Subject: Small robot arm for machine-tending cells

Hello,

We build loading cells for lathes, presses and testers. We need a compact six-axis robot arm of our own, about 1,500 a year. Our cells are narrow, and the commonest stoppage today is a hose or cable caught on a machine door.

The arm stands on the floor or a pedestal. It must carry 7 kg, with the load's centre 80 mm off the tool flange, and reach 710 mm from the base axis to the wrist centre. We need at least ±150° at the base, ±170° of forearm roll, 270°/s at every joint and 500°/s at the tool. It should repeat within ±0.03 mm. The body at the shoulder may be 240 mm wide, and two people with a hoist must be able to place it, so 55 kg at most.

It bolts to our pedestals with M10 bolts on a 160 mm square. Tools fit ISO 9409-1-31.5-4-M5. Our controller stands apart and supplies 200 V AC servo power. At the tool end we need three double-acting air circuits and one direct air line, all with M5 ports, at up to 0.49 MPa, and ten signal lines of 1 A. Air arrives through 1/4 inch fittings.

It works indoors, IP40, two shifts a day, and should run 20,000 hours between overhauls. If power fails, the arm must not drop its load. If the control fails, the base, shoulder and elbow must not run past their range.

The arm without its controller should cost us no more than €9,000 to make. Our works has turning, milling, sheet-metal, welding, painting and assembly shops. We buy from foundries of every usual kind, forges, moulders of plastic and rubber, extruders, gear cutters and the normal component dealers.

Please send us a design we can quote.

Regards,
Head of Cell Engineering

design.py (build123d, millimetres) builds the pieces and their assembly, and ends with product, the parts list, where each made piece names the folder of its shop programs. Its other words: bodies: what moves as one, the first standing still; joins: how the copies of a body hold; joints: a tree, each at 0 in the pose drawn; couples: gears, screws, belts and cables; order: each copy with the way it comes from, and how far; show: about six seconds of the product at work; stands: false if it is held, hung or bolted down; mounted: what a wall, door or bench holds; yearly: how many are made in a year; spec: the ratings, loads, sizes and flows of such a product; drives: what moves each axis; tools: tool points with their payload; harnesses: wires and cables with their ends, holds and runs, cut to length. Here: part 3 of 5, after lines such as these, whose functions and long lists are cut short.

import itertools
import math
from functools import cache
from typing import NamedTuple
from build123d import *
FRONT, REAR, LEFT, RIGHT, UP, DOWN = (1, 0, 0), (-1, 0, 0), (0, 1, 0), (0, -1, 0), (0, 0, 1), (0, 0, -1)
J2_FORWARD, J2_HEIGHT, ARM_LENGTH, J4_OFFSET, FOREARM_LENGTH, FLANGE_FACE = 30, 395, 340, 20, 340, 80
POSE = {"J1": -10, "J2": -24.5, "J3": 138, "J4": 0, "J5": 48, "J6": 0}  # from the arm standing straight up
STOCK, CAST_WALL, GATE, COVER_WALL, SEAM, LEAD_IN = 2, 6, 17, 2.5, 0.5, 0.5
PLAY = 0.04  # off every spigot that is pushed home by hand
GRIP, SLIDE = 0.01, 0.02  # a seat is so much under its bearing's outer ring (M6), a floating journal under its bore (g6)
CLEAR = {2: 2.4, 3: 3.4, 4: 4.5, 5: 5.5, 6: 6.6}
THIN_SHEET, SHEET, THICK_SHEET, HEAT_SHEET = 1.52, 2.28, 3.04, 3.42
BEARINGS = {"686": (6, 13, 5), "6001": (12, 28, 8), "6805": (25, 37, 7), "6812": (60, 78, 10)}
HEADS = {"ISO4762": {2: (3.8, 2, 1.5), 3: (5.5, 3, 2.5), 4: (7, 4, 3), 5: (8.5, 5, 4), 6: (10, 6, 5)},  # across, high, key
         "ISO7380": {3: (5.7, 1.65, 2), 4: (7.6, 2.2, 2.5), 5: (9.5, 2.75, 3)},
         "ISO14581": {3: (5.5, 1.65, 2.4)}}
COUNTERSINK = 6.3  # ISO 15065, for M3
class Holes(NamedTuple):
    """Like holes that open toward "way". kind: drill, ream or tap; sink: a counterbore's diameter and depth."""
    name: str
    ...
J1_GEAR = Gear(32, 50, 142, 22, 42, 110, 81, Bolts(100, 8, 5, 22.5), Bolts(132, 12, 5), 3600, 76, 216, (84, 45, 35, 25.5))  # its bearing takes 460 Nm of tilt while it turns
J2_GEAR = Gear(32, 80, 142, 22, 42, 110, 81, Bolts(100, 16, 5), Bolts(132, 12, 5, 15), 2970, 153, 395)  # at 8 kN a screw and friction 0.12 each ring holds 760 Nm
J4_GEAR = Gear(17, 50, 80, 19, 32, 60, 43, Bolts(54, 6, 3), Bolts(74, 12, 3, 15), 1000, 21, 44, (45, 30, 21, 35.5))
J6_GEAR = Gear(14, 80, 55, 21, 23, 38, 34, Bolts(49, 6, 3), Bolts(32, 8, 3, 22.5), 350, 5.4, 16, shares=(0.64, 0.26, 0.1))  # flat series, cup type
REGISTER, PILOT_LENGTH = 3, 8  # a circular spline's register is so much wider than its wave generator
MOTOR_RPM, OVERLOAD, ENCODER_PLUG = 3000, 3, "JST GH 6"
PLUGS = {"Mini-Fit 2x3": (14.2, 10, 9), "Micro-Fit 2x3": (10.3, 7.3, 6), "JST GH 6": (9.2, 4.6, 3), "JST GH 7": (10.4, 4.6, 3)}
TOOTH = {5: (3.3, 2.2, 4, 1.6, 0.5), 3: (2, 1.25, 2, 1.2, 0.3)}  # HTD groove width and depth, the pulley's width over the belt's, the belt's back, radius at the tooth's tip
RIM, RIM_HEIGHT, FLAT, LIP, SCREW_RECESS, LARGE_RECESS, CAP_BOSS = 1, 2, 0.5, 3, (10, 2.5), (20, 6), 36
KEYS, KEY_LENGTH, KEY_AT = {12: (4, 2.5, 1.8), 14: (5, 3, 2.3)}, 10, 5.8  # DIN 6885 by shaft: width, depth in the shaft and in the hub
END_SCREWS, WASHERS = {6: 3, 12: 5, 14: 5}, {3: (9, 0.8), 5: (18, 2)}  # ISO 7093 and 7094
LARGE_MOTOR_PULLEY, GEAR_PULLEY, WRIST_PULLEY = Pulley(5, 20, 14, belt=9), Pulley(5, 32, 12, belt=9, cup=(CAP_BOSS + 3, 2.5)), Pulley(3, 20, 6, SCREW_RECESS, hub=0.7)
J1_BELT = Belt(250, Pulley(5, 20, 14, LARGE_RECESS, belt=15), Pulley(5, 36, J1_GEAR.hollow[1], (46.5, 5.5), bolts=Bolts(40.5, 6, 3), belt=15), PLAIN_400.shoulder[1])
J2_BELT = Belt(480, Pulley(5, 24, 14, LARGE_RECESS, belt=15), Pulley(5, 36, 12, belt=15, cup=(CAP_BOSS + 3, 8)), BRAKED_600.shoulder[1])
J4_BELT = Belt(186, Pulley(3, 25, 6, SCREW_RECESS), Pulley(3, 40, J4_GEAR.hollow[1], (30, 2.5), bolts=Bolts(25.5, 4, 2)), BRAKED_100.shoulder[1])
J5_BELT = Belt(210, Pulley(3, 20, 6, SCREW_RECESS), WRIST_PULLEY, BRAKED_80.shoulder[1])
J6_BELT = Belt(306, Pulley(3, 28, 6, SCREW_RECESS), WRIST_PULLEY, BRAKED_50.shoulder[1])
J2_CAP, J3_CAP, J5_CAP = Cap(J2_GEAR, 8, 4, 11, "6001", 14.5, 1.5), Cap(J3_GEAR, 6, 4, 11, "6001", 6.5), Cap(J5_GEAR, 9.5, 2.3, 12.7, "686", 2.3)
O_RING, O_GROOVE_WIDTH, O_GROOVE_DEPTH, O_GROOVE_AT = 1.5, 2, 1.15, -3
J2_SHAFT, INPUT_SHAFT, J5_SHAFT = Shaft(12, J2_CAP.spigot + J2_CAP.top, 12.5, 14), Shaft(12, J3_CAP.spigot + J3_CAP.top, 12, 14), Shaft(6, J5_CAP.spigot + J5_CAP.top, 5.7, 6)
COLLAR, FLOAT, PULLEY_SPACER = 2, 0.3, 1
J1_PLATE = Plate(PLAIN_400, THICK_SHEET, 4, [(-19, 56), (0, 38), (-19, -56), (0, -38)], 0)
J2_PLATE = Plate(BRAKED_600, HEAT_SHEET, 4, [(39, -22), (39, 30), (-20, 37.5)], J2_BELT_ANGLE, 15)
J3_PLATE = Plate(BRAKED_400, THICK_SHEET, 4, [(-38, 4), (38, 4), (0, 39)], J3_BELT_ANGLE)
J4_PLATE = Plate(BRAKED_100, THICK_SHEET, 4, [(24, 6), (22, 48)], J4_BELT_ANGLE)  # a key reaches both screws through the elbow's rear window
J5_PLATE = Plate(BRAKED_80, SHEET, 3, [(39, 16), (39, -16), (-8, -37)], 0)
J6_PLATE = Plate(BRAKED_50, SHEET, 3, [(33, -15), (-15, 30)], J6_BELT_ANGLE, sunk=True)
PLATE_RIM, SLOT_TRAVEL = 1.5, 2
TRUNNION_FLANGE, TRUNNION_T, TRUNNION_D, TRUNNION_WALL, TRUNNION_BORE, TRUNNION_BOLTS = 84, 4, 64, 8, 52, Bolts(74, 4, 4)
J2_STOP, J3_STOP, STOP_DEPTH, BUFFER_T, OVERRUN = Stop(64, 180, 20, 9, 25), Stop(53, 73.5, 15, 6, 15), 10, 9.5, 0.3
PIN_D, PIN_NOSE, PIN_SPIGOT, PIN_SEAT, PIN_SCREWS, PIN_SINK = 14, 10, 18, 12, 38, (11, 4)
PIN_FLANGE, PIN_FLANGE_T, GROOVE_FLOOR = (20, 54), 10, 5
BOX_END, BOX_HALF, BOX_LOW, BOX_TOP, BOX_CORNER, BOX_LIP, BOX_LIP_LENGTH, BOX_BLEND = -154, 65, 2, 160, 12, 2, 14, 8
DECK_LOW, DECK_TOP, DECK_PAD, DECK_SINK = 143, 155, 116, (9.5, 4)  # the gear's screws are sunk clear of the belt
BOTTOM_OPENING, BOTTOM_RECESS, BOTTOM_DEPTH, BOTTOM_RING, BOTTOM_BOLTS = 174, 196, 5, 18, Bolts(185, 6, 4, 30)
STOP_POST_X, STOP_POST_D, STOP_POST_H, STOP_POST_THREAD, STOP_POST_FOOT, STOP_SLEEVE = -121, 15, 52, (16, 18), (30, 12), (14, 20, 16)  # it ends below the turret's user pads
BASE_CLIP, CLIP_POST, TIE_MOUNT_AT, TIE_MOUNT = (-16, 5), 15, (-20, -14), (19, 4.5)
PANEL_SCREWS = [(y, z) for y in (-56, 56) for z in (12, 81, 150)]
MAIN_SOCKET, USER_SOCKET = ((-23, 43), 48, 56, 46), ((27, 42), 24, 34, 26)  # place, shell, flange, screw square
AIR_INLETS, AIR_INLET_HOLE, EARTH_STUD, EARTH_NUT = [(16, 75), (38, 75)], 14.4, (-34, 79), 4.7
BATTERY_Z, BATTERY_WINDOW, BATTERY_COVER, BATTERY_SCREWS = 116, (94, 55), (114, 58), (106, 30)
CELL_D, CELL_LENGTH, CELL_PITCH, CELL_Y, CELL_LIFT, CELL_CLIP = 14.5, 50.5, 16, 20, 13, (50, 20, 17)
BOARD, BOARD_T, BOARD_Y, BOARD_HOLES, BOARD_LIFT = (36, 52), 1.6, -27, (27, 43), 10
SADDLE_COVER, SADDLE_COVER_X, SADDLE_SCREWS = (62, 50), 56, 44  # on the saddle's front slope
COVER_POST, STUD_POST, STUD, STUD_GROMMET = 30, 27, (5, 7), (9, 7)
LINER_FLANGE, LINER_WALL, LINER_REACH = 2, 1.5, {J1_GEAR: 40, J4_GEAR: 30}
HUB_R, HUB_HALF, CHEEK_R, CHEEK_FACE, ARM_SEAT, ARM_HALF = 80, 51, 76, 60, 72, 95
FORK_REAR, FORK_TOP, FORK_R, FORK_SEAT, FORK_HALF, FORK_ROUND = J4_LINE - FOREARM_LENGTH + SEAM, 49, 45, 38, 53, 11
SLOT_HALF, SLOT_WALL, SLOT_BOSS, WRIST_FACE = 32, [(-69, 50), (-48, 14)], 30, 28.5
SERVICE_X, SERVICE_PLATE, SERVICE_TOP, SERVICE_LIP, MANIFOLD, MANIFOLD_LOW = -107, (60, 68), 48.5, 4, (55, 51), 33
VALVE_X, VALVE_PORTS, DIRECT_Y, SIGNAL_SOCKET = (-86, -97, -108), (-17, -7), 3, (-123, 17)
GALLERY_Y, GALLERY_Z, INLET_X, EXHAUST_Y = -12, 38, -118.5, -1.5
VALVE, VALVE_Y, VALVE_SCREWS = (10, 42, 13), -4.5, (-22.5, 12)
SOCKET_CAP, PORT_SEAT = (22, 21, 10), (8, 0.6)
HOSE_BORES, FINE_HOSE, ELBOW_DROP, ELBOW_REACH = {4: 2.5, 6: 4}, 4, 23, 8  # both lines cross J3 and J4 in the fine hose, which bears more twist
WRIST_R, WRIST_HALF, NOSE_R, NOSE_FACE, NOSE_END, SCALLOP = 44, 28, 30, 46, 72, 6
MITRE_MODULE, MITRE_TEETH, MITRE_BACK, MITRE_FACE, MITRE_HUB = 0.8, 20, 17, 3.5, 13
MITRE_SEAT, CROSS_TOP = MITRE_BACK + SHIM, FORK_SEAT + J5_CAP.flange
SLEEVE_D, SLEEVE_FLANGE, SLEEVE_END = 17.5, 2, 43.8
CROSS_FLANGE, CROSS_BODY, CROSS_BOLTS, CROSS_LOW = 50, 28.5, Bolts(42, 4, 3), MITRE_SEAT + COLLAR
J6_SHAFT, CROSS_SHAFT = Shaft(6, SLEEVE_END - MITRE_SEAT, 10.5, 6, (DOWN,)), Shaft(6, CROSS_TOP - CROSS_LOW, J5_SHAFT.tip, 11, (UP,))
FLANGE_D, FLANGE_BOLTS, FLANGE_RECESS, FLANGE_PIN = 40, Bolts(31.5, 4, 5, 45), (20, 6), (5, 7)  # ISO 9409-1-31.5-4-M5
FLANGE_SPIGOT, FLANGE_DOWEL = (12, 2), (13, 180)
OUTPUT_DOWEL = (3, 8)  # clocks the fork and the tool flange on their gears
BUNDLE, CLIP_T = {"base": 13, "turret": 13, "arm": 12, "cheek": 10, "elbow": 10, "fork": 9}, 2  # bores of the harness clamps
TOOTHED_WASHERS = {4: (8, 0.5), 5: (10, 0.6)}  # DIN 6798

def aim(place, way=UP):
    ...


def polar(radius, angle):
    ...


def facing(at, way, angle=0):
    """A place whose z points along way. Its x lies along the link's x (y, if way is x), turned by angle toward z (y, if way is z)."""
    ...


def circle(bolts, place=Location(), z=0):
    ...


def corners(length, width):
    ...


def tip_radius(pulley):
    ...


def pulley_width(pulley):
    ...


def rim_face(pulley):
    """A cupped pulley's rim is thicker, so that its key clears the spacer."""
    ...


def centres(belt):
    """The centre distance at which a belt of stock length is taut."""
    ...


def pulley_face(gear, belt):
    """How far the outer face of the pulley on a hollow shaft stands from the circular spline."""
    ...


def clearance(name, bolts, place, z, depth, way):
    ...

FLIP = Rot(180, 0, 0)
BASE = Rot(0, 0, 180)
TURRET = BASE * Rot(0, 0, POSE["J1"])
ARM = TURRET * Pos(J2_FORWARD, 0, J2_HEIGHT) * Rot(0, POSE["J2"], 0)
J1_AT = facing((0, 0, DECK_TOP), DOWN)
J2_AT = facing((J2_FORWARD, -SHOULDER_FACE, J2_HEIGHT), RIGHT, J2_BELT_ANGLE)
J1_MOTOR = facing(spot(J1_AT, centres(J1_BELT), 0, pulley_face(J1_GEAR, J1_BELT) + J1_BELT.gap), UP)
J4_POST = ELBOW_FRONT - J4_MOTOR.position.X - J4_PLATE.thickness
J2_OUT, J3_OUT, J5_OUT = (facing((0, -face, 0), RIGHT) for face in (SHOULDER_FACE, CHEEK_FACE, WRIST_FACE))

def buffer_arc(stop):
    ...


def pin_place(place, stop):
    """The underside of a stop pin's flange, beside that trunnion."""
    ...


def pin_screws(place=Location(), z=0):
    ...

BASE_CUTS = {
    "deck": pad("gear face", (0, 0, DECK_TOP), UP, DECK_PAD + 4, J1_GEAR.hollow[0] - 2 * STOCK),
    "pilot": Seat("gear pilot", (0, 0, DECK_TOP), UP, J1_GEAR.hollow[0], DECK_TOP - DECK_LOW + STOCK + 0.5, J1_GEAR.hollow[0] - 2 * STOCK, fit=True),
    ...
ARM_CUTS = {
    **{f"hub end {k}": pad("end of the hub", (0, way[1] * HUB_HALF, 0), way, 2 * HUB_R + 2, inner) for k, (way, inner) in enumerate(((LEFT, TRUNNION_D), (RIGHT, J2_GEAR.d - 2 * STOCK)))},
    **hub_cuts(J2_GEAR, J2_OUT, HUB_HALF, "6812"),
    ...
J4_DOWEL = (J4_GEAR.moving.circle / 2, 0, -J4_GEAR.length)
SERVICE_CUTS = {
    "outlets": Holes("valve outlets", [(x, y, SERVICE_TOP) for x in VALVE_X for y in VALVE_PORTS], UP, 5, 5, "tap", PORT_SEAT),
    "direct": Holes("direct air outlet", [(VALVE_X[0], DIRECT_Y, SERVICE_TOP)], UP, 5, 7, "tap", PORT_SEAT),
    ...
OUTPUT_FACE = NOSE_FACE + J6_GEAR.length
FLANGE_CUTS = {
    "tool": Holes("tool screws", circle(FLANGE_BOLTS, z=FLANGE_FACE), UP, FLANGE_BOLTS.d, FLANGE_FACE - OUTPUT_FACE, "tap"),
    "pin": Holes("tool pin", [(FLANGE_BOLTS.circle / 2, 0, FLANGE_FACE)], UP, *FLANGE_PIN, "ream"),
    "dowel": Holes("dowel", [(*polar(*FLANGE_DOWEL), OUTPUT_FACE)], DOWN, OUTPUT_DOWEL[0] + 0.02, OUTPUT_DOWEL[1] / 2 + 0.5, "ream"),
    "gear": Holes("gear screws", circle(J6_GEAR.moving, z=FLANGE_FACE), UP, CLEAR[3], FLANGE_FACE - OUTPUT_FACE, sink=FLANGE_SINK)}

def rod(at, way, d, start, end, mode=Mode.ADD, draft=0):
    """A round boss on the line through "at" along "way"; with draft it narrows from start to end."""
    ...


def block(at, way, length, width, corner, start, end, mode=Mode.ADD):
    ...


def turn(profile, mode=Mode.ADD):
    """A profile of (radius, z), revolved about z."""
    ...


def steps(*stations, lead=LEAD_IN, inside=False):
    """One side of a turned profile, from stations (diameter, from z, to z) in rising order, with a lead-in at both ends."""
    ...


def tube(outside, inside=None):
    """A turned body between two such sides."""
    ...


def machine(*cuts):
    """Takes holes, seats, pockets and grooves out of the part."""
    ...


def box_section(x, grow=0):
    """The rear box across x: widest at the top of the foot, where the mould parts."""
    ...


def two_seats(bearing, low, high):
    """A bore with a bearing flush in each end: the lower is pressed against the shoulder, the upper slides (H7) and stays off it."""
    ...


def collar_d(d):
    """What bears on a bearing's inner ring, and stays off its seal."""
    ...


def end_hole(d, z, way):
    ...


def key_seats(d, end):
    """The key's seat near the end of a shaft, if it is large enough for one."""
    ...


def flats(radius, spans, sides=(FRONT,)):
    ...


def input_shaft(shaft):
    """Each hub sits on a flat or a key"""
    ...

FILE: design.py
def make_cross_shaft():
    """Takes the J6 drive through the J5 axis to the mitre gears"""
    return input_shaft(CROSS_SHAFT)


TRUNNION_NOSE = -TRUNNION_WALL - 1 - BEARINGS["6812"][2]
TRUNNION_PROFILE = (steps((BEARINGS["6812"][0] - SLIDE, TRUNNION_NOSE, -TRUNNION_WALL - SEAM), (TRUNNION_D - PLAY, -TRUNNION_WALL - SEAM, 0), (TRUNNION_FLANGE, 0, TRUNNION_T)),
                    steps((TRUNNION_BORE, TRUNNION_NOSE, TRUNNION_T), lead=2, inside=True))
TRUNNION_HOLES = clearance("screws", TRUNNION_BOLTS, Location(), TRUNNION_T, TRUNNION_T, UP)


def make_trunnion():
    """The hollow pivot on the left of J2 and J3, through which the harness runs. Its bearing floats, since the gear's locates the link"""
    with BuildPart() as trunnion:
        tube(*TRUNNION_PROFILE)
        machine(TRUNNION_HOLES)
    return trunnion.part


WRIST_TRUNNION_PROFILE = (steps((BEARINGS["6805"][0] - SLIDE, CROSS_LOW, WRIST_FACE), (CROSS_BODY - PLAY, WRIST_FACE, FORK_SEAT), (CROSS_FLANGE, FORK_SEAT, CROSS_TOP)),
                          two_seats("686", CROSS_LOW, CROSS_TOP))
WRIST_TRUNNION_HOLES = clearance("screws", CROSS_BOLTS, Location(), CROSS_TOP, J5_CAP.flange, UP)


def make_wrist_trunnion():
    """The wrist's left pivot, with the cross shaft's bearings inside"""
    with BuildPart() as trunnion:
        tube(*WRIST_TRUNNION_PROFILE)
        machine(WRIST_TRUNNION_HOLES)
    return trunnion.part


SLEEVE_PROFILE = (steps((SLEEVE_D - PLAY, MITRE_SEAT, SLEEVE_END - SLEEVE_FLANGE), (J6_GEAR.spline - 0.4, SLEEVE_END - SLEEVE_FLANGE, SLEEVE_END), lead=0.3),
                  two_seats("686", MITRE_SEAT, SLEEVE_END))


def make_j6_bearing_sleeve():
    """Set with retaining compound; the J6 gear's pilot stands 0.2 over its flange"""
    with BuildPart() as sleeve:
        tube(*SLEEVE_PROFILE)
    return sleeve.part


def liner_profile(gear):
    _, shaft, bore, length = gear.hollow
    low, high = -gear.length - LINER_FLANGE, length + LINER_REACH[gear]
    return steps((shaft + 6 - PLAY, low, -gear.length), (bore - 1, -gear.length, high), lead=0.3), steps((bore - 1 - 2 * LINER_WALL, low, high), lead=0.6, inside=True)


def make_j1_liner():
    """Keeps the harness off the gear's fast hollow shaft, and on the axis well beyond it"""
    with BuildPart() as liner:
        tube(*liner_profile(J1_GEAR))
    return liner.part


def make_j4_liner():
    with BuildPart() as liner:
        tube(*liner_profile(J4_GEAR))
    return liner.part


FLANGE_PROFILE = (steps((FLANGE_SPIGOT[0] - PLAY, OUTPUT_FACE - FLANGE_SPIGOT[1], OUTPUT_FACE), (FLANGE_D - 0.02, OUTPUT_FACE, FLANGE_FACE)),
                  [(0, OUTPUT_FACE - FLANGE_SPIGOT[1]), (0, FLANGE_FACE - FLANGE_RECESS[1]), (FLANGE_RECESS[0] / 2, FLANGE_FACE - FLANGE_RECESS[1]),
                   (FLANGE_RECESS[0] / 2, FLANGE_FACE - LEAD_IN), (FLANGE_RECESS[0] / 2 + LEAD_IN, FLANGE_FACE)])


def make_tool_flange():
    with BuildPart() as flange:
        tube(*FLANGE_PROFILE)
        machine(*FLANGE_CUTS.values())
    return flange.part


NOSE_WALL, NOSE_SCREW_FACE = NOSE_FACE + J6_GEAR.ring, NOSE_END - 3
NOSE_PROFILE = (steps((2 * NOSE_R, NOSE_FACE + 0.3, NOSE_END), lead=0.8), steps((J6_GEAR.d + 0.1, NOSE_FACE + 0.3, NOSE_WALL), (FLANGE_D + 0.6, NOSE_WALL, NOSE_END), lead=0.3, inside=True))
NOSE_HOLES = clearance("gear screws", J6_GEAR.fixed, Location(), NOSE_SCREW_FACE, NOSE_SCREW_FACE - NOSE_WALL, UP)


def make_nose_cap():
    """The black ring over the J6 gear, scalloped for its screws."""
    with BuildPart() as cap:
        tube(*NOSE_PROFILE)
        with BuildSketch(Plane.XY.offset(NOSE_SCREW_FACE)):
            with PolarLocations(J6_GEAR.fixed.circle / 2 + SCALLOP, J6_GEAR.fixed.count):
                SlotCenterToCenter(2 * SCALLOP, SCALLOP)
        extrude(amount=NOSE_END - NOSE_SCREW_FACE, mode=Mode.SUBTRACT)
        machine(NOSE_HOLES)
    return cap.part


POST_D, POST_THREAD = 8, 8
POST_PROFILE, POST_FLATS = (steps((4, -POST_THREAD, 0), (POST_D, 0, J4_POST)), None), [(J4_POST - 6, J4_POST)]
POST_HOLE, POST_RELIEF = Holes("plate screw", [(0, 0, J4_POST)], UP, 4, 8, "tap"), (3, -1.6, 0)
STOP_PROFILE = steps((STOP_POST_THREAD[0], -STOP_POST_THREAD[1], 0), (STOP_POST_FOOT[0], 0, STOP_POST_FOOT[1] - 3), (STOP_POST_D, STOP_POST_FOOT[1], STOP_POST_H - STOP_SLEEVE[2]),
                     (STOP_SLEEVE[0] - 0.1, STOP_POST_H - STOP_SLEEVE[2], STOP_POST_H), lead=1), None
STOP_FLATS, STOP_SPANNER, STOP_RELIEF = [(2, STOP_POST_FOOT[1])], 27, (13, -4.15, 0)


def relief(root, low, high):
    turn([(root / 2, low), (root, low), (root, high), (root / 2, high)], Mode.SUBTRACT)


def make_motor_post():
    """Two carry the J4 motor's plate"""
    with BuildPart() as post:
        tube(*POST_PROFILE)
        relief(*POST_RELIEF)
        flats(POST_D / 2 - FLAT, POST_FLATS, (FRONT, REAR))
        machine(POST_HOLE)
    return post.part


def make_stop_post():
    """The J1 stop on the rear box. It stands the drive's peak torque; in a crash its slim mild steel shank bends, before lug,
    thread relief or casting give. It is then renewed"""
    with BuildPart() as post:
        tube(*STOP_PROFILE)
        relief(*STOP_RELIEF)
        flats(STOP_SPANNER / 2, STOP_FLATS, (FRONT, REAR))
    return post.part


PIN_PROFILE = steps((PIN_D, -PIN_SEAT - PIN_NOSE, -PIN_SEAT - LEAD_IN), (PIN_SPIGOT - PLAY, 1 - PIN_SEAT, 0), (PIN_FLANGE[1] + 1, 0, PIN_FLANGE_T)), None
PIN_HOLES = Holes("screws", pin_screws(z=PIN_FLANGE_T), UP, CLEAR[6], PIN_FLANGE_T, sink=PIN_SINK)


def pin_flange():
    with BuildSketch() as outline:
        SlotOverall(*PIN_FLANGE[::-1], rotation=90)
    return outline.sketch


def make_stop_pin():
    """The stop of J2 and J3. Its spigot slides into the cheek and takes the shear; the screwed flange takes the moment, and is the grip to draw it out by"""
    with BuildPart() as pin:
        tube(*PIN_PROFILE)
        extrude(pin_flange(), PIN_FLANGE[1], both=True, mode=Mode.INTERSECT)
        machine(PIN_HOLES)
    return pin.part


def buffer_outline(stop):
    """A foot that fills the groove's round end, and a stem along x, with room to swell, whose end is hollowed to the pin."""
    with BuildSketch() as outline:
        Circle((stop.groove - 2 * PLAY) / 2)
        split(bisect_by=Plane.YZ.offset(-stop.groove / 10), keep=Keep.BOTTOM)
        with Locations((-stop.groove / 4, 0)):
            Rectangle(stop.length, stop.stem, align=(Align.MIN, Align.CENTER))
        fillet([v for v in outline.vertices() if v.X < 0 and math.isclose(2 * abs(v.Y), stop.stem)], 3.5)
        with Locations((stop.length, 0)):
            Circle(PIN_D / 2, mode=Mode.SUBTRACT)
    return outline.sketch


def buffer(stop):
    """Bonded into the groove's end, against which the pin drives it"""
    with BuildPart() as part:
        extrude(buffer_outline(stop), BUFFER_T, dir=UP)
    return part.part


def make_j2_stop_buffer():
    return buffer(J2_STOP)


def make_j3_stop_buffer():
    return buffer(J3_STOP)


# ================================================================ pulleys: one rim each, on opposite sides of the belt
def pulley_profile(pulley):
    """As turned: a D-shaped bore starts as a hole that touches its flat."""
    tip, width, (wide, deep) = tip_radius(pulley), pulley_width(pulley), pulley.recess
    length, pilot = width + pulley.hub, pulley.bore / 2 - FLAT
    if pulley.bolts:
        inside = steps((pulley.bore, 0, width - deep - LIP), (pulley.bolts.circle - pulley.bolts.d - 2.5, width - deep - LIP, width - deep), (wide, width - deep, width), lead=0.3, inside=True)
    elif pulley.bore in KEYS:
        wide, deep = pulley.cup or pulley.recess
        inside = steps((pulley.bore, rim_face(pulley), length - deep), *([(wide, length - deep, length)] if deep else []), lead=0.3, inside=True)
    elif pulley.hub:
        inside = [(wide / 2, 0), (wide / 2, deep), (pilot, deep), (pilot, length)]
    else:
        inside = [(pilot, 0), (pilot, width - deep), (wide / 2, width - deep), (wide / 2, width)]
    hub = [(collar_d(pulley.bore), width, length)] if pulley.hub else []
    return steps((2 * (tip + RIM_HEIGHT), rim_face(pulley), RIM), (2 * tip, RIM, width), *hub, lead=0.2), inside

def pulley_holes(pulley):
    return clearance("screws", pulley.bolts, Location(), pulley_width(pulley) - pulley.recess[1], LIP, UP)


def d_bore(d):
    with BuildSketch() as section:
        Circle(d / 2)
        split(bisect_by=Plane.YZ.offset(d / 2 - FLAT + PLAY / 4), keep=Keep.BOTTOM)
    return section.sketch


def tooth_gap(pulley):
    """The outline of an HTD groove about x: a round bottom that runs into the rounded tips of two teeth."""
    groove, depth, *_, corner = TOOTH[pulley.pitch]
    tip, r = tip_radius(pulley), groove / 2
    centre, reach = Vector(tip - depth + r, 0), tip - corner
    angle = math.degrees(math.acos((centre.X ** 2 + reach ** 2 - (r + corner) ** 2) / (2 * centre.X * reach)))
    knees = [Vector(polar(reach, side * angle)) for side in (1, -1)]
    crests, flanks = [knee * tip / reach for knee in knees], [centre + (knee - centre) * r / (r + corner) for knee in knees]
    with BuildLine() as edge:
        RadiusArc(crests[0], flanks[0], corner)
        ThreePointArc(flanks[0], (tip - depth, 0), flanks[1])
        RadiusArc(flanks[1], crests[1], corner)
        Polyline(crests[1], crests[1] * 1.1, crests[0] * 1.1, crests[0])
    return edge.wire()


def toothed_pulley(pulley):
    gap, width = Face(tooth_gap(pulley)), pulley_width(pulley)
    with BuildPart() as part:
        tube(*pulley_profile(pulley))
        with BuildSketch(Plane.XY.offset(RIM)):
            with PolarLocations(0, pulley.teeth, 180 / pulley.teeth):
                add(gap)
        extrude(amount=width - RIM, mode=Mode.SUBTRACT)
        if pulley.bolts:
            machine(pulley_holes(pulley))
        elif pulley.bore in KEYS:
            wide, _, deep = KEYS[pulley.bore]
            block((pulley.bore / 2, 0, 0), UP, 2 * deep, wide, 0, rim_face(pulley), width + pulley.hub, Mode.SUBTRACT)
        else:
            extrude(d_bore(pulley.bore), width + pulley.hub, mode=Mode.SUBTRACT)
    return part.part


def make_motor_pulley():
    return toothed_pulley(LARGE_MOTOR_PULLEY)


def make_j1_motor_pulley():
    return toothed_pulley(J1_BELT.motor)


def make_j1_pulley():
    return toothed_pulley(J1_BELT.gear)


def make_j2_motor_pulley():
    return toothed_pulley(J2_BELT.motor)


def make_j2_pulley():
    return toothed_pulley(J2_BELT.gear)


def make_gear_pulley():
    return toothed_pulley(GEAR_PULLEY)


def make_j4_motor_pulley():
    return toothed_pulley(J4_BELT.motor)


def make_j4_pulley():
    return toothed_pulley(J4_BELT.gear)


def make_j5_motor_pulley():
    return toothed_pulley(J5_BELT.motor)


def make_j6_motor_pulley():
    return toothed_pulley(J6_BELT.motor)


def make_wrist_pulley():
    return toothed_pulley(WRIST_PULLEY)


# ================================================================ sheet pieces
def motor_plate(plate):
    motor, ear = plate.motor, 2 * plate.screw + 4
    side = motor.frame + 2 * PLATE_RIM
    with BuildPart() as part:
        with BuildSketch():
            with Locations((plate.wing / 2, plate.wing / 2)):
                RectangleRounded(side + plate.wing, side + plate.wing, side / 7)
            for x, y in plate.ears:
                root = [max(min(c, side / 2 - ear), ear - side / 2) for c in (x, y)]
                SlotCenterPoint(((x + root[0]) / 2, (y + root[1]) / 2), (x, y), ear)
            with Locations(*plate.ears):
                SlotCenterToCenter(SLOT_TRAVEL, CLEAR[plate.screw], plate.slots, mode=Mode.SUBTRACT)
            Circle(motor.pilot / 2 + 0.15, mode=Mode.SUBTRACT)
            with Locations(*circle(motor.bolts)):
                Circle(CLEAR[motor.bolts.d] / 2, mode=Mode.SUBTRACT)
        extrude(amount=plate.thickness)
        if plate.sunk:
            with Locations(*(facing(at, DOWN) for at in circle(motor.bolts))):
                CounterSinkHole(CLEAR[motor.bolts.d] / 2, COUNTERSINK / 2, counter_sink_angle=90)
    return part.part


def make_j1_motor_plate():
    return motor_plate(J1_PLATE)


def make_j2_motor_plate():
    return motor_plate(J2_PLATE)


def make_j3_motor_plate():
    return motor_plate(J3_PLATE)


def make_j4_motor_plate():
    return motor_plate(J4_PLATE)


def make_j5_motor_plate():
    return motor_plate(J5_PLATE)


def make_j6_motor_plate():
    return motor_plate(J6_PLATE)


def make_saddle_cover():
    with BuildPart() as cover:
        with BuildSketch():
            RectangleRounded(*SADDLE_COVER, 6)
            with GridLocations(SADDLE_SCREWS, 0, 2, 1):
                Circle(CLEAR[3] / 2, mode=Mode.SUBTRACT)
        extrude(amount=THIN_SHEET)
    return cover.part


def make_bottom_plate():
    with BuildPart() as plate:
        with BuildSketch():
            Circle(BOTTOM_RECESS / 2 - SEAM)
            with Locations(*circle(BOTTOM_BOLTS), BASE_CLIP):
                Circle(CLEAR[4] / 2, mode=Mode.SUBTRACT)
        extrude(amount=THIN_SHEET)
    return plate.part


PANEL_TAPS = {**{name: Holes(name, [(y + a, z + b, 0) for a, b in corners(square, square)], DOWN, 3, THICK_SHEET, "tap")
                 for name, ((y, z), _, _, square) in (("main socket", MAIN_SOCKET), ("user socket", USER_SOCKET))},
              "battery cover": Holes("battery cover", [(a, BATTERY_Z + b, 0) for a, b in corners(*BATTERY_SCREWS)], DOWN, 3, THICK_SHEET, "tap")}


def panel_blank():
    with BuildSketch() as blank:
        add(Plane.YZ.to_local_coords(box_section(0, BOX_LIP)))
        for points, d in ((PANEL_SCREWS, CLEAR[4]), ([MAIN_SOCKET[0]], MAIN_SOCKET[1] + 0.5), ([USER_SOCKET[0]], USER_SOCKET[1] + 0.5), (AIR_INLETS, AIR_INLET_HOLE), ([EARTH_STUD], CLEAR[5])):
            with Locations(*points):
                Circle(d / 2, mode=Mode.SUBTRACT)
        with Locations((0, BATTERY_Z)):
            RectangleRounded(*BATTERY_WINDOW, 2, mode=Mode.SUBTRACT)
    return blank.sketch


def make_connector_panel():
    with BuildPart() as panel:
        extrude(panel_blank(), THICK_SHEET, dir=UP)
        machine(*PANEL_TAPS.values())
    return panel.part


BOARD_POINTS = [(BOARD_Y + a, b) for a, b in corners(*BOARD_HOLES)]
CELL_CLIP_HOLES = Holes("screws", [(side * CELL_PITCH / 2, 0, 0) for side in (-1, 1)], DOWN, 3, 7.5, "tap")
STANDOFF_D = 4.2


def make_battery_cover():
    with BuildPart() as cover:
        with BuildSketch():
            RectangleRounded(*BATTERY_COVER, 4)
            with Locations(*corners(*BATTERY_SCREWS), *[(CELL_Y + x, y) for x, y, _ in CELL_CLIP_HOLES.points]):
                Circle(CLEAR[3] / 2, mode=Mode.SUBTRACT)
            with Locations(*BOARD_POINTS):
                Circle(STANDOFF_D / 2, mode=Mode.SUBTRACT)
        extrude(amount=THIN_SHEET)
    return cover.part


def make_battery_board():
    with BuildPart() as board:
        with BuildSketch():
            Rectangle(*BOARD)
            with GridLocations(*BOARD_HOLES, 2, 2):
                Circle(1.6, mode=Mode.SUBTRACT)
        extrude(amount=BOARD_T)
    return board.part


# ================================================================ bought gears, motors and belts
def plain_holes(*patterns):
    for holes in patterns:
        for at in holes.points:
            rod(at, holes.way, holes.d, -holes.depth, 0, Mode.SUBTRACT)


def spline_taps(gear):
    return Holes("spline", circle(gear.fixed), UP, gear.fixed.d, 2.5 * gear.fixed.d, "tap")


def race(gear, gap):
    """The crossed roller bearing's parting line, from the input side to the back."""
    radius, top, low = gear.spline / 2 + 1 + gap, gear.ring - gear.length, 4 - gear.length - gap
    middle, half = (top + low) / 2, gear.ring / 8
    return [(radius, top), (radius, middle + half), (radius + half, middle), (radius, middle - half), (radius, low)]


def gear_spline(gear):
    """Circular spline and inner race."""
    bore, step, lane = gear.wave / 2 + 1.2, -5.2, race(gear, 0)
    if gear.hollow:
        pilot, shaft = (d / 2 for d in gear.hollow[:2])
        face = [(shaft + 0.03, step), (shaft + 0.03, PILOT_LENGTH), (pilot - 0.5, PILOT_LENGTH), (pilot - PLAY / 2, PILOT_LENGTH - 0.5), (pilot - PLAY / 2, 0)]
    else:
        face = [((gear.wave + REGISTER) / 2, step), ((gear.wave + REGISTER) / 2, 0)]
    with BuildPart() as part:
        turn([*face, (gear.spline / 2, 0), (gear.spline / 2, lane[0][1]), *lane, (bore, lane[-1][1]), (bore, step)])
        plain_holes(spline_taps(gear))
    return part.part


def gear_output(gear):
    """Hat flexspline and outer race."""
    cup, lane, rim = gear.wave / 2 + 0.05, race(gear, 0.04), gear.d / 2 - PLAY / 2
    mouth = -5.5
    back = [(cup, lane[-1][1]), (gear.hollow[1] / 2 + 0.03, lane[-1][1]), (gear.hollow[1] / 2 + 0.03, -gear.length)] if gear.hollow else [(cup, -gear.length)]
    with BuildPart() as part:
        turn([*lane, (cup + 1.1, lane[-1][1]), (cup + 1.1, mouth), (cup, mouth), *back, (rim - 0.5, -gear.length), (rim, 0.5 - gear.length), (rim, lane[0][1])])
        plain_holes(clearance("ring", gear.moving, Location(), lane[0][1], gear.ring, UP))
        if gear is J4_GEAR:
            rod(J4_DOWEL, UP, OUTPUT_DOWEL[0] + 0.02, 0, OUTPUT_DOWEL[1] / 2 + 0.5, Mode.SUBTRACT)
    return part.part


def wave_disc(gear, top, width, bore):
    """The elliptical hub in its thin ball bearing, drawn round."""
    r, groove = gear.wave / 2, gear.wave / 14
    turn([(bore / 2, top), (r - 2 * groove, top), (r - 2 * groove, top - 1), (r - groove / 2, top - 1), (r - groove / 2, top), (r, top), (r, top - 0.8 * width),
          (bore / 2 + 4, top - 0.8 * width), (bore / 2 + 4, top - width), (bore / 2, top - width)])


def wave_generator(gear, shaft):
    with BuildPart() as part:
        wave_disc(gear, -COLLAR, shaft.seat, shaft.d)
        block((0, 0, -COLLAR - shaft.seat / 2 - 0.75), FRONT, shaft.d, shaft.seat - 1.5, 0, shaft.d / 2 - FLAT + 0.02, shaft.d / 2 + 1)
    return part.part


def pulley_taps(gear, belt):
    return Holes("pulley", circle(belt.gear.bolts, z=gear.hollow[3]), UP, belt.gear.bolts.d, 2 * belt.gear.bolts.d, "tap")


def hollow_wave_generator(gear, belt):
    _, shaft, bore, length = gear.hollow
    with BuildPart() as part:
        tube(steps((shaft - PLAY / 2, 0.5 - gear.length, length), lead=0.3), steps((bore, 0.5 - gear.length, length), inside=True))
        wave_disc(gear, -6, gear.wave / 5, bore + 1)
        plain_holes(pulley_taps(gear, belt))
    return part.part


J6_OUTPUT_TAPS = Holes("output", circle(J6_GEAR.moving, z=J6_GEAR.length), UP, J6_GEAR.moving.d, 6.5, "tap")


def j6_gear_spline():
    gear, bore, pilot, lane = J6_GEAR, J6_GEAR.wave / 2 + 0.9, (J6_GEAR.spline - PLAY) / 2, J6_GEAR.spline / 2 + 0.05
    with BuildPart() as part:
        turn([(bore - 0.4, -2), (pilot, -2), (pilot, 0), (gear.d / 2, 0), (gear.d / 2, gear.ring), (lane, gear.ring), (lane, 19), (lane + 2, 17), (lane, 15),
              (bore, 15), (bore, 0), (bore - 0.4, 0)])
        plain_holes(clearance("housing", gear.fixed, Location(), gear.ring, gear.ring, UP))
    return part.part


def j6_gear_output():
    gear, cup, lane, (spigot, deep) = J6_GEAR, J6_GEAR.wave / 2 + 0.05, J6_GEAR.spline / 2, FLANGE_SPIGOT
    with BuildPart() as part:
        turn([(0, 13), (cup, 13), (cup, 0.5), (cup + 0.8, 0.5), (cup + 0.8, 15.05), (lane, 15.05), (lane + 2, 17), (lane, 19), (lane, gear.length),
              (spigot / 2, gear.length), (spigot / 2, gear.length - deep - 0.5), (0, gear.length - deep - 0.5)])
        plain_holes(J6_OUTPUT_TAPS)
        rod((*polar(*FLANGE_DOWEL), gear.length), DOWN, OUTPUT_DOWEL[0] - 0.02, 0, OUTPUT_DOWEL[1] / 2, Mode.SUBTRACT)
    return part.part


def motor_length(motor):
    return motor.stator + motor.brake + motor.encoder


def motor_taps(motor):
    return Holes("flange", circle(motor.bolts), UP, motor.bolts.d, 2 * motor.bolts.d + 1, "tap")


def motor_frame(side, corner, top, low):
    with BuildSketch(Plane.XY.offset(low)) as section:
        Rectangle(side, side)
        chamfer(section.vertices(), corner)
    extrude(section.sketch, top - low)


def rotor_stations(motor):
    """Code disc, brake disc, magnets and shaft, as (diameter, from, to)."""
    stem, back, disc = motor.shaft - PLAY / 2, -motor.stator - motor.brake, 0.6 * motor.frame
    brake = [(stem, back - 4, back + 8), (disc, back + 8, back + 11), (stem, back + 11, 8 - motor.stator)] if motor.brake else [(stem, back - 4, 8 - motor.stator)]
    return [(disc, back - 5, back - 4), *brake, (motor.frame / 2, 8 - motor.stator, -10), (motor.shoulder[0], -10, motor.shoulder[1]), (stem, motor.shoulder[1], motor.shaft_length)]


def rotor_room(motor):
    for d, low, high in rotor_stations(motor):
        gap = 0.3 if d > motor.shoulder[0] else 0.02
        rod((0, 0, 0), UP, d + 2 * gap, low - 0.1, high + 0.1, Mode.SUBTRACT)


def motor_stator(motor):
    with BuildPart() as part:
        motor_frame(motor.frame, motor.bolts.d, 0, -motor_taps(motor).depth - 1)
        motor_frame(motor.frame, motor.frame / 6, 0, -motor.stator)
        rod((0, 0, 0), UP, motor.pilot, 0, 2)
        rotor_room(motor)
        plain_holes(motor_taps(motor))
    return part.part


def socket_recess(plug, at, way):
    wide, high, deep = PLUGS[plug]
    block(at, way, wide, high, 0, -deep - 0.2, 0, Mode.SUBTRACT)


def motor_sockets(motor):
    return [(plug, (x, y, z - motor_length(motor))) for plug, (x, y, z) in zip((motor.plug, ENCODER_PLUG), motor.sockets)]


def motor_section(motor, side, corner, top, low):
    with BuildPart() as part:
        motor_frame(side, corner, top, low)
        rotor_room(motor)
        for plug, at in motor_sockets(motor):
            socket_recess(plug, at, motor.out)
    return part.part


def motor_brake(motor):
    return motor_section(motor, motor.frame - 1, motor.frame / 6, -motor.stator, -motor.stator - motor.brake)


def motor_encoder(motor):
    return motor_section(motor, motor.frame - 2, motor.frame / 7, -motor.stator - motor.brake, -motor_length(motor))


def rotor_tap(motor):
    return end_hole(motor.shaft, motor.shaft_length, UP)


def motor_rotor(motor):
    with BuildPart() as part:
        tube(steps(*rotor_stations(motor), lead=0.3))
        if motor.shaft not in KEYS:
            flats(motor.shaft / 2 - FLAT, [(motor.shoulder[1], motor.shaft_length)])
        machine(rotor_tap(motor), *key_seats(motor.shaft, motor.shaft_length))
    return part.part


def timing_belt(belt):
    """The belt's back, from the gear's axis along x to the motor's; its teeth are left off"""
    width, back = belt.motor.belt, TOOTH[belt.motor.pitch][3]
    span, large, small = centres(belt), tip_radius(belt.gear), tip_radius(belt.motor)
    wrap = math.degrees(math.acos((large - small) / span))
    with BuildPart() as part:
        with BuildSketch():
            for grow, mode in ((back, Mode.ADD), (0.02, Mode.SUBTRACT)):
                with BuildLine():
                    a, b = CenterArc((0, 0), large + grow, wrap, 360 - 2 * wrap), CenterArc((span, 0), small + grow, -wrap, 2 * wrap)
                    Line(a @ 1, b @ 0)
                    Line(b @ 1, a @ 0)
                make_face(mode=mode)
        extrude(amount=width / 2, both=True)
    return part.part


MITRE_TAP = Holes("set screw", [(MITRE_HUB / 2, 0, MITRE_BACK - 4)], FRONT, 3, MITRE_HUB / 2 - 2, "tap")


def mitre_gear():
    """The pitch cone's apex is the origin."""
    m, bore, hub = MITRE_MODULE, J6_SHAFT.d / 2, MITRE_HUB / 2
    pitch, dip = m * MITRE_TEETH / 2, 1.25 * m / math.sqrt(2)
    toe = 1 - MITRE_FACE / (pitch * math.sqrt(2))
    flank = [(0.98, -1.4), (0.86, -0.5), (0.73, 0), (0.55, 0.5), (0.31, 1)]  # half thickness and height, in modules
    heel = [Vector(pitch + h * m / math.sqrt(2), t * m, pitch - h * m / math.sqrt(2)) for t, h in [*flank, *[(-t, h) for t, h in flank[::-1]]]]
    tooth = Solid.make_loft([Wire.make_polygon([p * k for p in heel]) for k in (1, toe)], ruled=True)
    with BuildPart() as part:
        turn([(bore, (toe - 0.02) * (pitch + dip)), ((toe - 0.02) * (pitch - dip), (toe - 0.02) * (pitch + dip)), (1.02 * (pitch - dip), 1.02 * (pitch + dip)),
              (hub, pitch + 2), (hub, MITRE_BACK - 0.7), (bore + 1, MITRE_BACK - 0.7), (bore + 1, MITRE_BACK), (bore, MITRE_BACK)])
        with PolarLocations(0, MITRE_TEETH):
            add(tooth)
        plain_holes(MITRE_TAP)
    return part.part


# ================================================================ other bought parts
def ring(outer, inner, length, start=0):
    with BuildPart() as part:
        turn([(inner / 2, start), (outer / 2, start), (outer / 2, start + length), (inner / 2, start + length)])
    return part.part


def bearing_ring(name, outer):
    bore, outside, width = BEARINGS[name]
    lane = bore / 2 + 0.16 * (outside - bore) + 0.02 * outer
    back, ball = (outside if outer else bore) / 2, width / 5 if name == "6812" else 0
    with BuildPart() as part:
        turn([(back, 0), (lane, 0), *([(lane, width / 2 - ball), (lane + ball, width / 2), (lane, width / 2 + ball)] if ball else []), (lane, width), (back, width)])
    return part.part


def hexagon(flats_across, start, end, mode=Mode.ADD):
    with BuildSketch(Plane.XY.offset(start)) as section:
        RegularPolygon(flats_across / 2, 6, major_radius=False)
    extrude(section.sketch, end - start, mode=mode)


def screw(standard, d, length):
    head, high, key = HEADS[standard][d]
    crown = [(head / 2, 0.9 * high), (0.45 * head, high)] if standard == "ISO4762" else [(head / 2, 0.15 * high), (0.45 * head, 0.45 * high), (0.62 * key, high)]
    with BuildPart() as part:
        turn([(0, -length), (0.38 * d, -length), (d / 2, 0.12 * d - length), (d / 2, 0), (head / 2, 0), *crown, (0, high)])
        hexagon(key, 0.45 * high, high, Mode.SUBTRACT)
    return part.part


def countersunk_screw(d, length):
    """The top of its head is z = 0."""
    head, high, key = HEADS["ISO14581"][d]
    with BuildPart() as part:
        turn([(0, -length), (0.38 * d, -length), (d / 2, 0.12 * d - length), (d / 2, -high), (head / 2, (head - d) / 2 - high), (head / 2, 0), (0, 0)])
        hexagon(key, -high / 2, 0, Mode.SUBTRACT)
    return part.part


def set_screw(d, length):
    with BuildPart() as part:
        turn([(0, -length), (0.38 * d, -length), (d / 2, 0.12 * d - length), (d / 2, 0), (0, 0)])
        hexagon(d / 2, -0.4 * length, 0, Mode.SUBTRACT)
    return part.part


def nut(d, flats_across, high):
    with BuildPart() as part:
        hexagon(flats_across, 0, high)
        rod((0, 0, 0), UP, d, 0, high, Mode.SUBTRACT)
    return part.part


def dowel(d, length):
    with BuildPart() as part:
        tube(steps((d, 0, length), lead=d / 10))
    return part.part


def parallel_key(d):
    """It stands on z = 0, with its length along y."""
    seat, = key_seats(d, 0)
    with BuildPart() as part:
        block((0, 0, 0), UP, seat.length, KEY_LENGTH - 0.1, seat.corner, 0, seat.length)
    return part.part


def bearing_spacer(shaft, bearing):
    return ring(collar_d(shaft.d), shaft.d + 0.1, shaft.journal - 2 * BEARINGS[bearing][2])


def o_ring(gear):
    with BuildPart() as part:
        Torus((gear.wave + O_RING) / 2, O_RING / 2)
    return part.part


def spacer(d, length, round_d=0):
    with BuildPart() as part:
        rod((0, 0, 0), UP, round_d, 0, length) if round_d else hexagon(7, 0, length)
        rod((0, 0, 0), UP, d, -6, 0)
        rod((0, 0, 0), UP, d, length - 9, length, Mode.SUBTRACT)
    return part.part


def ball_stud():
    ball, length = STUD
    with BuildPart() as part:
        hexagon(7, 0, STUD_POST)
        rod((0, 0, 0), UP, 4, -10, STUD_POST + length - ball / 2)
        with Locations((0, 0, STUD_POST + length - ball / 2 - SEAM)):
            Sphere(ball / 2)
    return part.part


def clamp_centre(bore):
    return 0, bore / 2 + 8, bore / 2 + 1.6


def harness_clamp(bore):
    """A cushioned P-clip; the harness runs along x."""
    with BuildPart() as part:
        rod(clamp_centre(bore), FRONT, bore + 3, -5, 5)
        block((0, bore / 4 + 1.5, 0), UP, 9.6, bore / 2 + 13, 2, 0, CLIP_T)
        rod(clamp_centre(bore), FRONT, bore, -5, 5, Mode.SUBTRACT)
        rod((0, 0, 0), UP, CLEAR[4], 0, CLIP_T, Mode.SUBTRACT)
    return part.part


def tie_mount():
    """A bridge on an adhesive foot; the wires run along x."""
    side, high = TIE_MOUNT
    with BuildPart() as part:
        block((0, 0, 0), UP, side, side, 2, 0, 1.2)
        block((0, 0, 0), UP, 9, 4, 0, 0, high)
        block((0, 0, 0), UP, 5.5, 4, 0, 1.2, high - 1.2, Mode.SUBTRACT)
    return part.part


SOCKET_FLANGE, SOCKET_BACK = 3, 12


def round_socket(socket):
    """A square-flanged circular receptacle; the panel's outer face is z = 0."""
    _, shell, flange, square = socket
    with BuildPart() as part:
        block((0, 0, 0), UP, flange, flange, 4, 0, SOCKET_FLANGE)
        rod((0, 0, 0), UP, shell, -SOCKET_BACK, 18)
        rod((0, 0, 0), UP, shell - 4, 6, 18, Mode.SUBTRACT)
        block((0, shell / 2 - 2, 0), UP, 2.5, 2.5, 0, 6, 17)
        plain_holes(Holes("flange", [(x, y, SOCKET_FLANGE) for x, y in corners(square, square)], UP, CLEAR[3], SOCKET_FLANGE))
    return part.part


INLET_BACK, INLET_THREAD, INLET_PORT = 20, 14, {"male": False, "d": 13.157, "pitch": 1.337, "from": (0, 0, 13), "to": (0, 0, 3)}


def air_inlet(hose):
    """Bulkhead fitting, push-in inside."""
    with BuildPart() as part:
        hexagon(17, 0, 13)
        rod((0, 0, 0), UP, INLET_THREAD, -13, 0)
        rod((0, 0, 0), UP, 10, -INLET_BACK, 0)
        rod((0, 0, 0), UP, INLET_PORT["d"], 3, 13, Mode.SUBTRACT)
        rod((0, 0, 0), UP, HOSE_BORES[hose], -INLET_BACK, 3, Mode.SUBTRACT)
    return part.part


def air_elbow(hose=FINE_HOSE):
    with BuildPart() as part:
        hexagon(8, 0, 6)
        rod((0, 0, 0), UP, 5, -3.5, 0)
        rod((0, 0, 0), UP, 7.6, 6, ELBOW_DROP)
        rod((0, 0, ELBOW_DROP), FRONT, hose + 4, -4.2, ELBOW_REACH)
        rod((0, 0, 0), UP, 2.2, -3.5, ELBOW_DROP, Mode.SUBTRACT)
        rod((0, 0, ELBOW_DROP), FRONT, HOSE_BORES[hose], -1.5, ELBOW_REACH, Mode.SUBTRACT)
    return part.part


VALVE_SOCKET = (VALVE_X[2] + 2, VALVE_Y + VALVE[1] / 2 + 3.5, MANIFOLD_LOW - VALVE[2])


def screw_plug():
    return set_screw(SERVICE_CUTS["plug"].d, SERVICE_CUTS["plug"].depth)


def valve_bank():
    with BuildPart() as part:
        block((VALVE_X[1], VALVE_SOCKET[1], MANIFOLD_LOW), UP, VALVE_X[0] - VALVE_X[2] + VALVE[0], 9, 0.5, -VALVE[2], 0)
        for x in VALVE_X:
            block((x, VALVE_Y, MANIFOLD_LOW), UP, *VALVE[:2], 0.5, -VALVE[2], 0)
        machine(Holes("screws", [(x, y, z - VALVE[2]) for x, y, z in SERVICE_CUTS["valves"].points], DOWN, CLEAR[2], VALVE[2], sink=(4.4, 2.3)))
        plain_holes(Holes("ports", SERVICE_CUTS["ducts"].points + SERVICE_CUTS["feeds"].points + [(x, EXHAUST_Y, MANIFOLD_LOW) for x in VALVE_X], UP, 2, 4))
        socket_recess("JST GH 7", VALVE_SOCKET, DOWN)
    return part.part


def signal_socket():
    with BuildPart() as part:
        hexagon(14, 0, 2.5)
        rod((0, 0, 0), UP, 12, MANIFOLD_LOW - SERVICE_TOP, 8)
        rod((0, 0, 0), UP, 9, 3, 8, Mode.SUBTRACT)
    return part.part


def socket_cap():
    wide, deep, high = SOCKET_CAP
    with BuildPart() as part:
        with BuildSketch() as outline:
            with BuildLine():
                bow = CenterArc((0, 0), wide / 2, 180, 180)
                Polyline(bow @ 1, (wide / 2, deep - wide / 2), (-wide / 2, deep - wide / 2), bow @ 0)
            make_face()
            fillet(outline.vertices().group_by(Axis.Y)[-1], 3)
        extrude(amount=high)
        fillet(part.edges().group_by(Axis.Z)[-1], 1.5)
        rod((0, 0, 0), UP, 17, 0, 3, Mode.SUBTRACT)
        rod((0, 0, 0), UP, 11.6, 0, 8, Mode.SUBTRACT)
    return part.part


def cell():
    with BuildPart() as part:
        tube(steps((CELL_D, -CELL_LENGTH / 2, CELL_LENGTH / 2)))
    return part.part


def cell_clip():
    with BuildPart() as part:
        block((0, 0, 0), UP, *CELL_CLIP[:2], 1, 0, CELL_CLIP[2])
        for k in (-1, 0, 1):
            rod((k * CELL_PITCH, 0, CELL_LIFT), LEFT, CELL_D - 0.04, -CELL_CLIP[1], CELL_CLIP[1], Mode.SUBTRACT)
        plain_holes(CELL_CLIP_HOLES)
    return part.part


# ================================================================ every copy's place, in the order of assembly
PLACES, BODIES, JOINS, SCREWS = {}, {"base": []}, [], {}
DRIVE = {joint: {} for joint in POSE}  # the copies that make up each drive
# Every screw, set screw and post that bears on metal is set with medium threadlocker; the screws of the plastic covers go in dry.
# Cap screws are of class 12.9, and are tightened crosswise to what the aluminium under their heads bears: M2 0.3, M3 1.6, M4 4, M5 8 and M6 12 Nm.
SCREW_KINDS = {"Cap screw": ("ISO4762", "blackened steel"), "Button screw": ("ISO7380", "zinc steel"), "Cover screw": ("ISO7380", "white paint"),
               "Countersunk screw": ("ISO14581", "zinc steel"), "Set screw": ("ISO4026", "blackened steel")}
BONDS = {}  # each casting's earth screw, and the place of the lug under it


def copy(piece, body, place):
    PLACES.setdefault(piece, []).append(place)
    BODIES.setdefault(body, []).append(f"{piece}-{len(PLACES[piece])}")
    return BODIES[body][-1]


class Bench:
    """The steps that build one sub-assembly."""

    def __init__(self, name):
        self.name, self.steps = name, []

    def put(self, copies, way, travel=60):
        self.steps.append({"put": copies, "from": way, "travel": travel} if self.steps else {"put": copies})
        return copies

    def fit(self, piece, body, place, way=UP, travel=60):
        """One copy, coming from that side of its own frame."""
        return self.put([copy(piece, body, place)], aim(place, way), travel)[0]

    def mount(self, group, way=None, travel=0, path=None):
        self.steps += [{"group": group.name, "steps": group.steps}, {"put": ["@" + group.name], **({"path": path} if path else {"from": way, "travel": travel})}]

    def screws(self, kind, d, length, body, frame, points, way, grip=0):
        """Screws whose heads bear "grip" above these points of the frame."""
        piece = f"{kind} M{d}x{length}"
        SCREWS[piece] = {"bought": f"{SCREW_KINDS[kind][0]} M{d}x{length}", "finish": SCREW_KINDS[kind][1]}
        return self.put([copy(piece, body, frame * facing(at, way) * Pos(0, 0, grip)) for at in points], aim(frame, way), length + 2)

    def fasten(self, kind, length, body, frame, holes, grip):
        return self.screws(kind, holes.d, length, body, frame, holes.points, holes.way, grip)

    def bearing(self, name, place, way, housing, outer_body, inner_body, join="press"):
        outer, inner = self.put([copy(f"Bearing {name} outer", outer_body, place), copy(f"Bearing {name} inner", inner_body, place)], aim(place, way), 20)
        JOINS.append([outer, housing, join])
        return inner

    def spindle(self, housing, body, place, bearing, ends, shaft, shaft_body, shaft_place):
        """A housing, two bearings and the shaft, which is pressed through with the far inner ring backed: the spacer carries the force, the balls none.
        The second outer ring slides in its seat, where retaining compound sets once it has found its place."""
        housing, width = self.fit(housing, body, place), BEARINGS[bearing][2]
        rings = [self.bearing(bearing, place * Pos(0, 0, ends[0]), DOWN, housing, body, shaft_body)]
        self.fit(f"{shaft} spacer", shaft_body, place * Pos(0, 0, ends[0] + width), UP, 30)
        rings.append(self.bearing(bearing, place * Pos(0, 0, ends[1] - width), UP, housing, body, shaft_body, "glue"))
        shaft = self.fit(shaft, shaft_body, shaft_place, DOWN)
        JOINS.extend([inner, shaft, "press"] for inner in rings)

    def end_screw(self, body, seat, shaft_d):
        d = END_SCREWS[shaft_d]
        self.fit(f"Washer M{d}", body, seat, UP, 15)
        self.screws("Button screw", d, 2 * d, body, seat, [(0, 0, 0)], UP, WASHERS[d][1])

    def pulley(self, piece, pulley, body, place, way):
        deep = pulley.recess[1]
        seat = place * (Pos(0, 0, pulley_width(pulley) - deep) if way == UP else Pos(0, 0, rim_face(pulley) + deep) * FLIP)
        for pocket in key_seats(pulley.bore, -LEAD_IN):
            self.fit(f"Key {pocket.length} mm", body, seat * facing(pocket.at, FRONT) * Pos(0, 0, -pocket.depth), UP, 10)
        name = self.fit(piece, body, place, way, 30)
        if pulley.bolts:
            self.screws("Cap screw", pulley.bolts.d, LIP + 2 * pulley.bolts.d - 1, body, seat, circle(pulley.bolts), UP)
        else:
            self.end_screw(body, seat, pulley.bore)
        return name

    def wave_screw(self, body, place, shaft):
        self.end_screw(body, place * Pos(0, 0, -COLLAR - shaft.seat) * FLIP, shaft.d)

    def bond(self, body, frame, holes, angle):
        """An earth screw with a toothed washer, on a face that is left bare; the wire leaves at that angle."""
        place = frame * facing(holes.points[0], holes.way, angle)
        self.fit("Toothed washer M4", body, place, UP, 15)
        place *= Pos(0, 0, TOOTHED_WASHERS[4][1])
        BONDS[body] = self.screws("Button screw", 4, 6, body, place, [(0, 0, 0)], UP)[0], place

    def gear(self, joint, gear, place, fixed, moving, screw_length, fixed_place):
        """The gear goes onto the link that it moves; its circular spline stands as the other link needs it."""
        parts = [copy(f"{joint} circular spline", fixed, fixed_place), copy(f"{joint} flexspline", moving, place)]
        parts += [copy(f"{joint} wave generator", f"{joint} input", fixed_place)] if gear.hollow else []
        self.put(parts, aim(place), 90)
        self.screws("Cap screw", gear.moving.d, screw_length, moving, place, circle(gear.moving), UP, gear.ring - gear.length)

    def belt(self, joint, belt, body, place):
        self.steps.append({"put": [copy(f"{joint} belt", body, place * Pos(0, 0, pulley_width(belt.motor) / 2))], "in_place": "wound"})

    def buffers(self, joint, stop, groove, body, frame):
        places = [frame * facing(groove.at, groove.way, angle) * Pos(groove.radius, 0, -STOP_DEPTH) * Rot(0, 0, side * (90 + buffer_arc(stop) / 2))
                  for angle, side in ((groove.start, -1), (groove.end, 1))]
        JOINS.extend([name, BODIES[body][0], "glue"] for name in self.put([copy(f"{joint} stop buffer", body, place) for place in places], aim(frame, LEFT), 20))


def motor_set(joint, plate, belt, pulley, body, place, plate_place=None):
    """A motor with its plate and pulley."""
    bench, motor = Bench(f"{joint} motor"), plate.motor
    parts = {part: copy(f"{joint} motor {part}", f"{joint} rotor" if part == "rotor" else body, place) for part in ("stator", "rotor", "brake", "encoder") if motor.brake or part != "brake"}
    bench.put(list(parts.values()), UP)
    bench.fit(f"{joint} motor plate", body, plate_place or place, DOWN if plate_place else UP)
    bench.fasten("Countersunk screw" if plate.sunk else "Button screw", 12 if motor.bolts.d == 5 else 8, body, place, motor_taps(motor), plate.thickness)
    DRIVE[joint].update(parts, motor=motor, belt=belt, body=body, motor_place=place, motor_pulley=bench.pulley(pulley, belt.motor, f"{joint} rotor", place * Pos(0, 0, belt.gap), UP))
    return bench


def cartridge(joint, cap, shaft, shaft_piece, belt, pulley, body, gear_place):
    """Input cap, bearings, shaft, wave generator and pulley."""
    bench, place, spun = Bench(f"{joint} cartridge"), gear_place * Pos(0, 0, cap.wall), f"{joint} input"
    shaft_place = place * Pos(0, 0, -cap.spigot)
    bench.spindle(f"{joint} input cap", body, place, cap.bearing, (-cap.spigot, cap.top), shaft_piece, spun, shaft_place)
    bench.fit(f"{joint} O ring", body, place * Pos(0, 0, O_GROOVE_AT), DOWN)
    bench.fit(f"{joint} wave generator", spun, shaft_place, DOWN)
    bench.wave_screw(spun, shaft_place, shaft)
    if belt.gear.cup:
        bench.fit("Pulley spacer", spun, place * Pos(0, 0, cap.top), UP, 20)
    DRIVE[joint]["pulley"] = bench.pulley(pulley, belt.gear, spun, place * Pos(0, 0, belt.gap + pulley_width(belt.gear)) * FLIP, DOWN)
    return bench


def trunnion(body, frame, place, stop, holes):
    robot.fit("Trunnion", body, frame * place)
    robot.fit("Stop pin", body, frame * pin_place(place, stop))
    robot.fasten("Cap screw", 16, body, frame, holes, PIN_FLANGE_T - PIN_SINK[1])


def sealed_cover(cover, strip, inward):
    bench = Bench(cover.lower())
    JOINS.append([bench.fit(cover, "turret", TURRET), bench.fit(strip, "turret", TURRET, inward), "glue"])
    return bench


robot = Bench("robot")
robot.fit("Base", "base", BASE)
robot.fit("Stop post", "base", BASE * Pos(*BASE_CUTS["stop"].points[0]))
JOINS.append([robot.fit("Stop sleeve", "base", PLACES["Stop post"][0] * Pos(0, 0, STOP_POST_H - STOP_SLEEVE[2])), "Stop post-1", "glue"])

# J1
bench = Bench("turret")
bench.fit("Turret", "turret", TURRET)
bench.fit("J1 liner", "turret", TURRET * J1_AT)
bench.gear("J1", J1_GEAR, TURRET * J1_AT, "base", "turret", 30, BASE * J1_AT)

J1_PULLEY = BASE * J1_AT * Pos(0, 0, pulley_face(J1_GEAR, J1_BELT) - pulley_width(J1_BELT.gear))
DRIVE["J1"]["pulley"] = bench.pulley("J1 pulley", J1_BELT.gear, "J1 input", J1_PULLEY, UP)
robot.mount(bench, UP, 120)
robot.fasten("Cap screw", 16, "base", BASE * J1_AT, spline_taps(J1_GEAR), DECK_TOP - DECK_LOW - DECK_SINK[1])
robot.mount(motor_set("J1", J1_PLATE, J1_BELT, "J1 motor pulley", "base", BASE * J1_MOTOR), path=[(0, 0, -4), aim(BASE, (-3.5, 0, 0)), (0, 0, -140)])
robot.belt("J1", J1_BELT, "base", J1_PULLEY)
robot.fasten("Cap screw", 10, "base", BASE, BASE_CUTS["motor"], J1_PLATE.thickness)

# J2
bench = Bench("upper arm")
bench.fit("Upper arm", "upper arm", ARM)
bench.bearing("6812", ARM * facing((0, HUB_HALF, 0), RIGHT), DOWN, "Upper arm-1", "upper arm", "turret")
bench.buffers("J2", J2_STOP, ARM_CUTS["groove"], "upper arm", ARM)
bench.gear("J2", J2_GEAR, ARM * J2_OUT, "turret", "upper arm", 30, TURRET * J2_AT)
robot.mount(bench, UP, 200)
robot.mount(cartridge("J2", J2_CAP, J2_SHAFT, "J2 input shaft", J2_BELT, "J2 pulley", "turret", TURRET * J2_AT), aim(TURRET, RIGHT), 90)
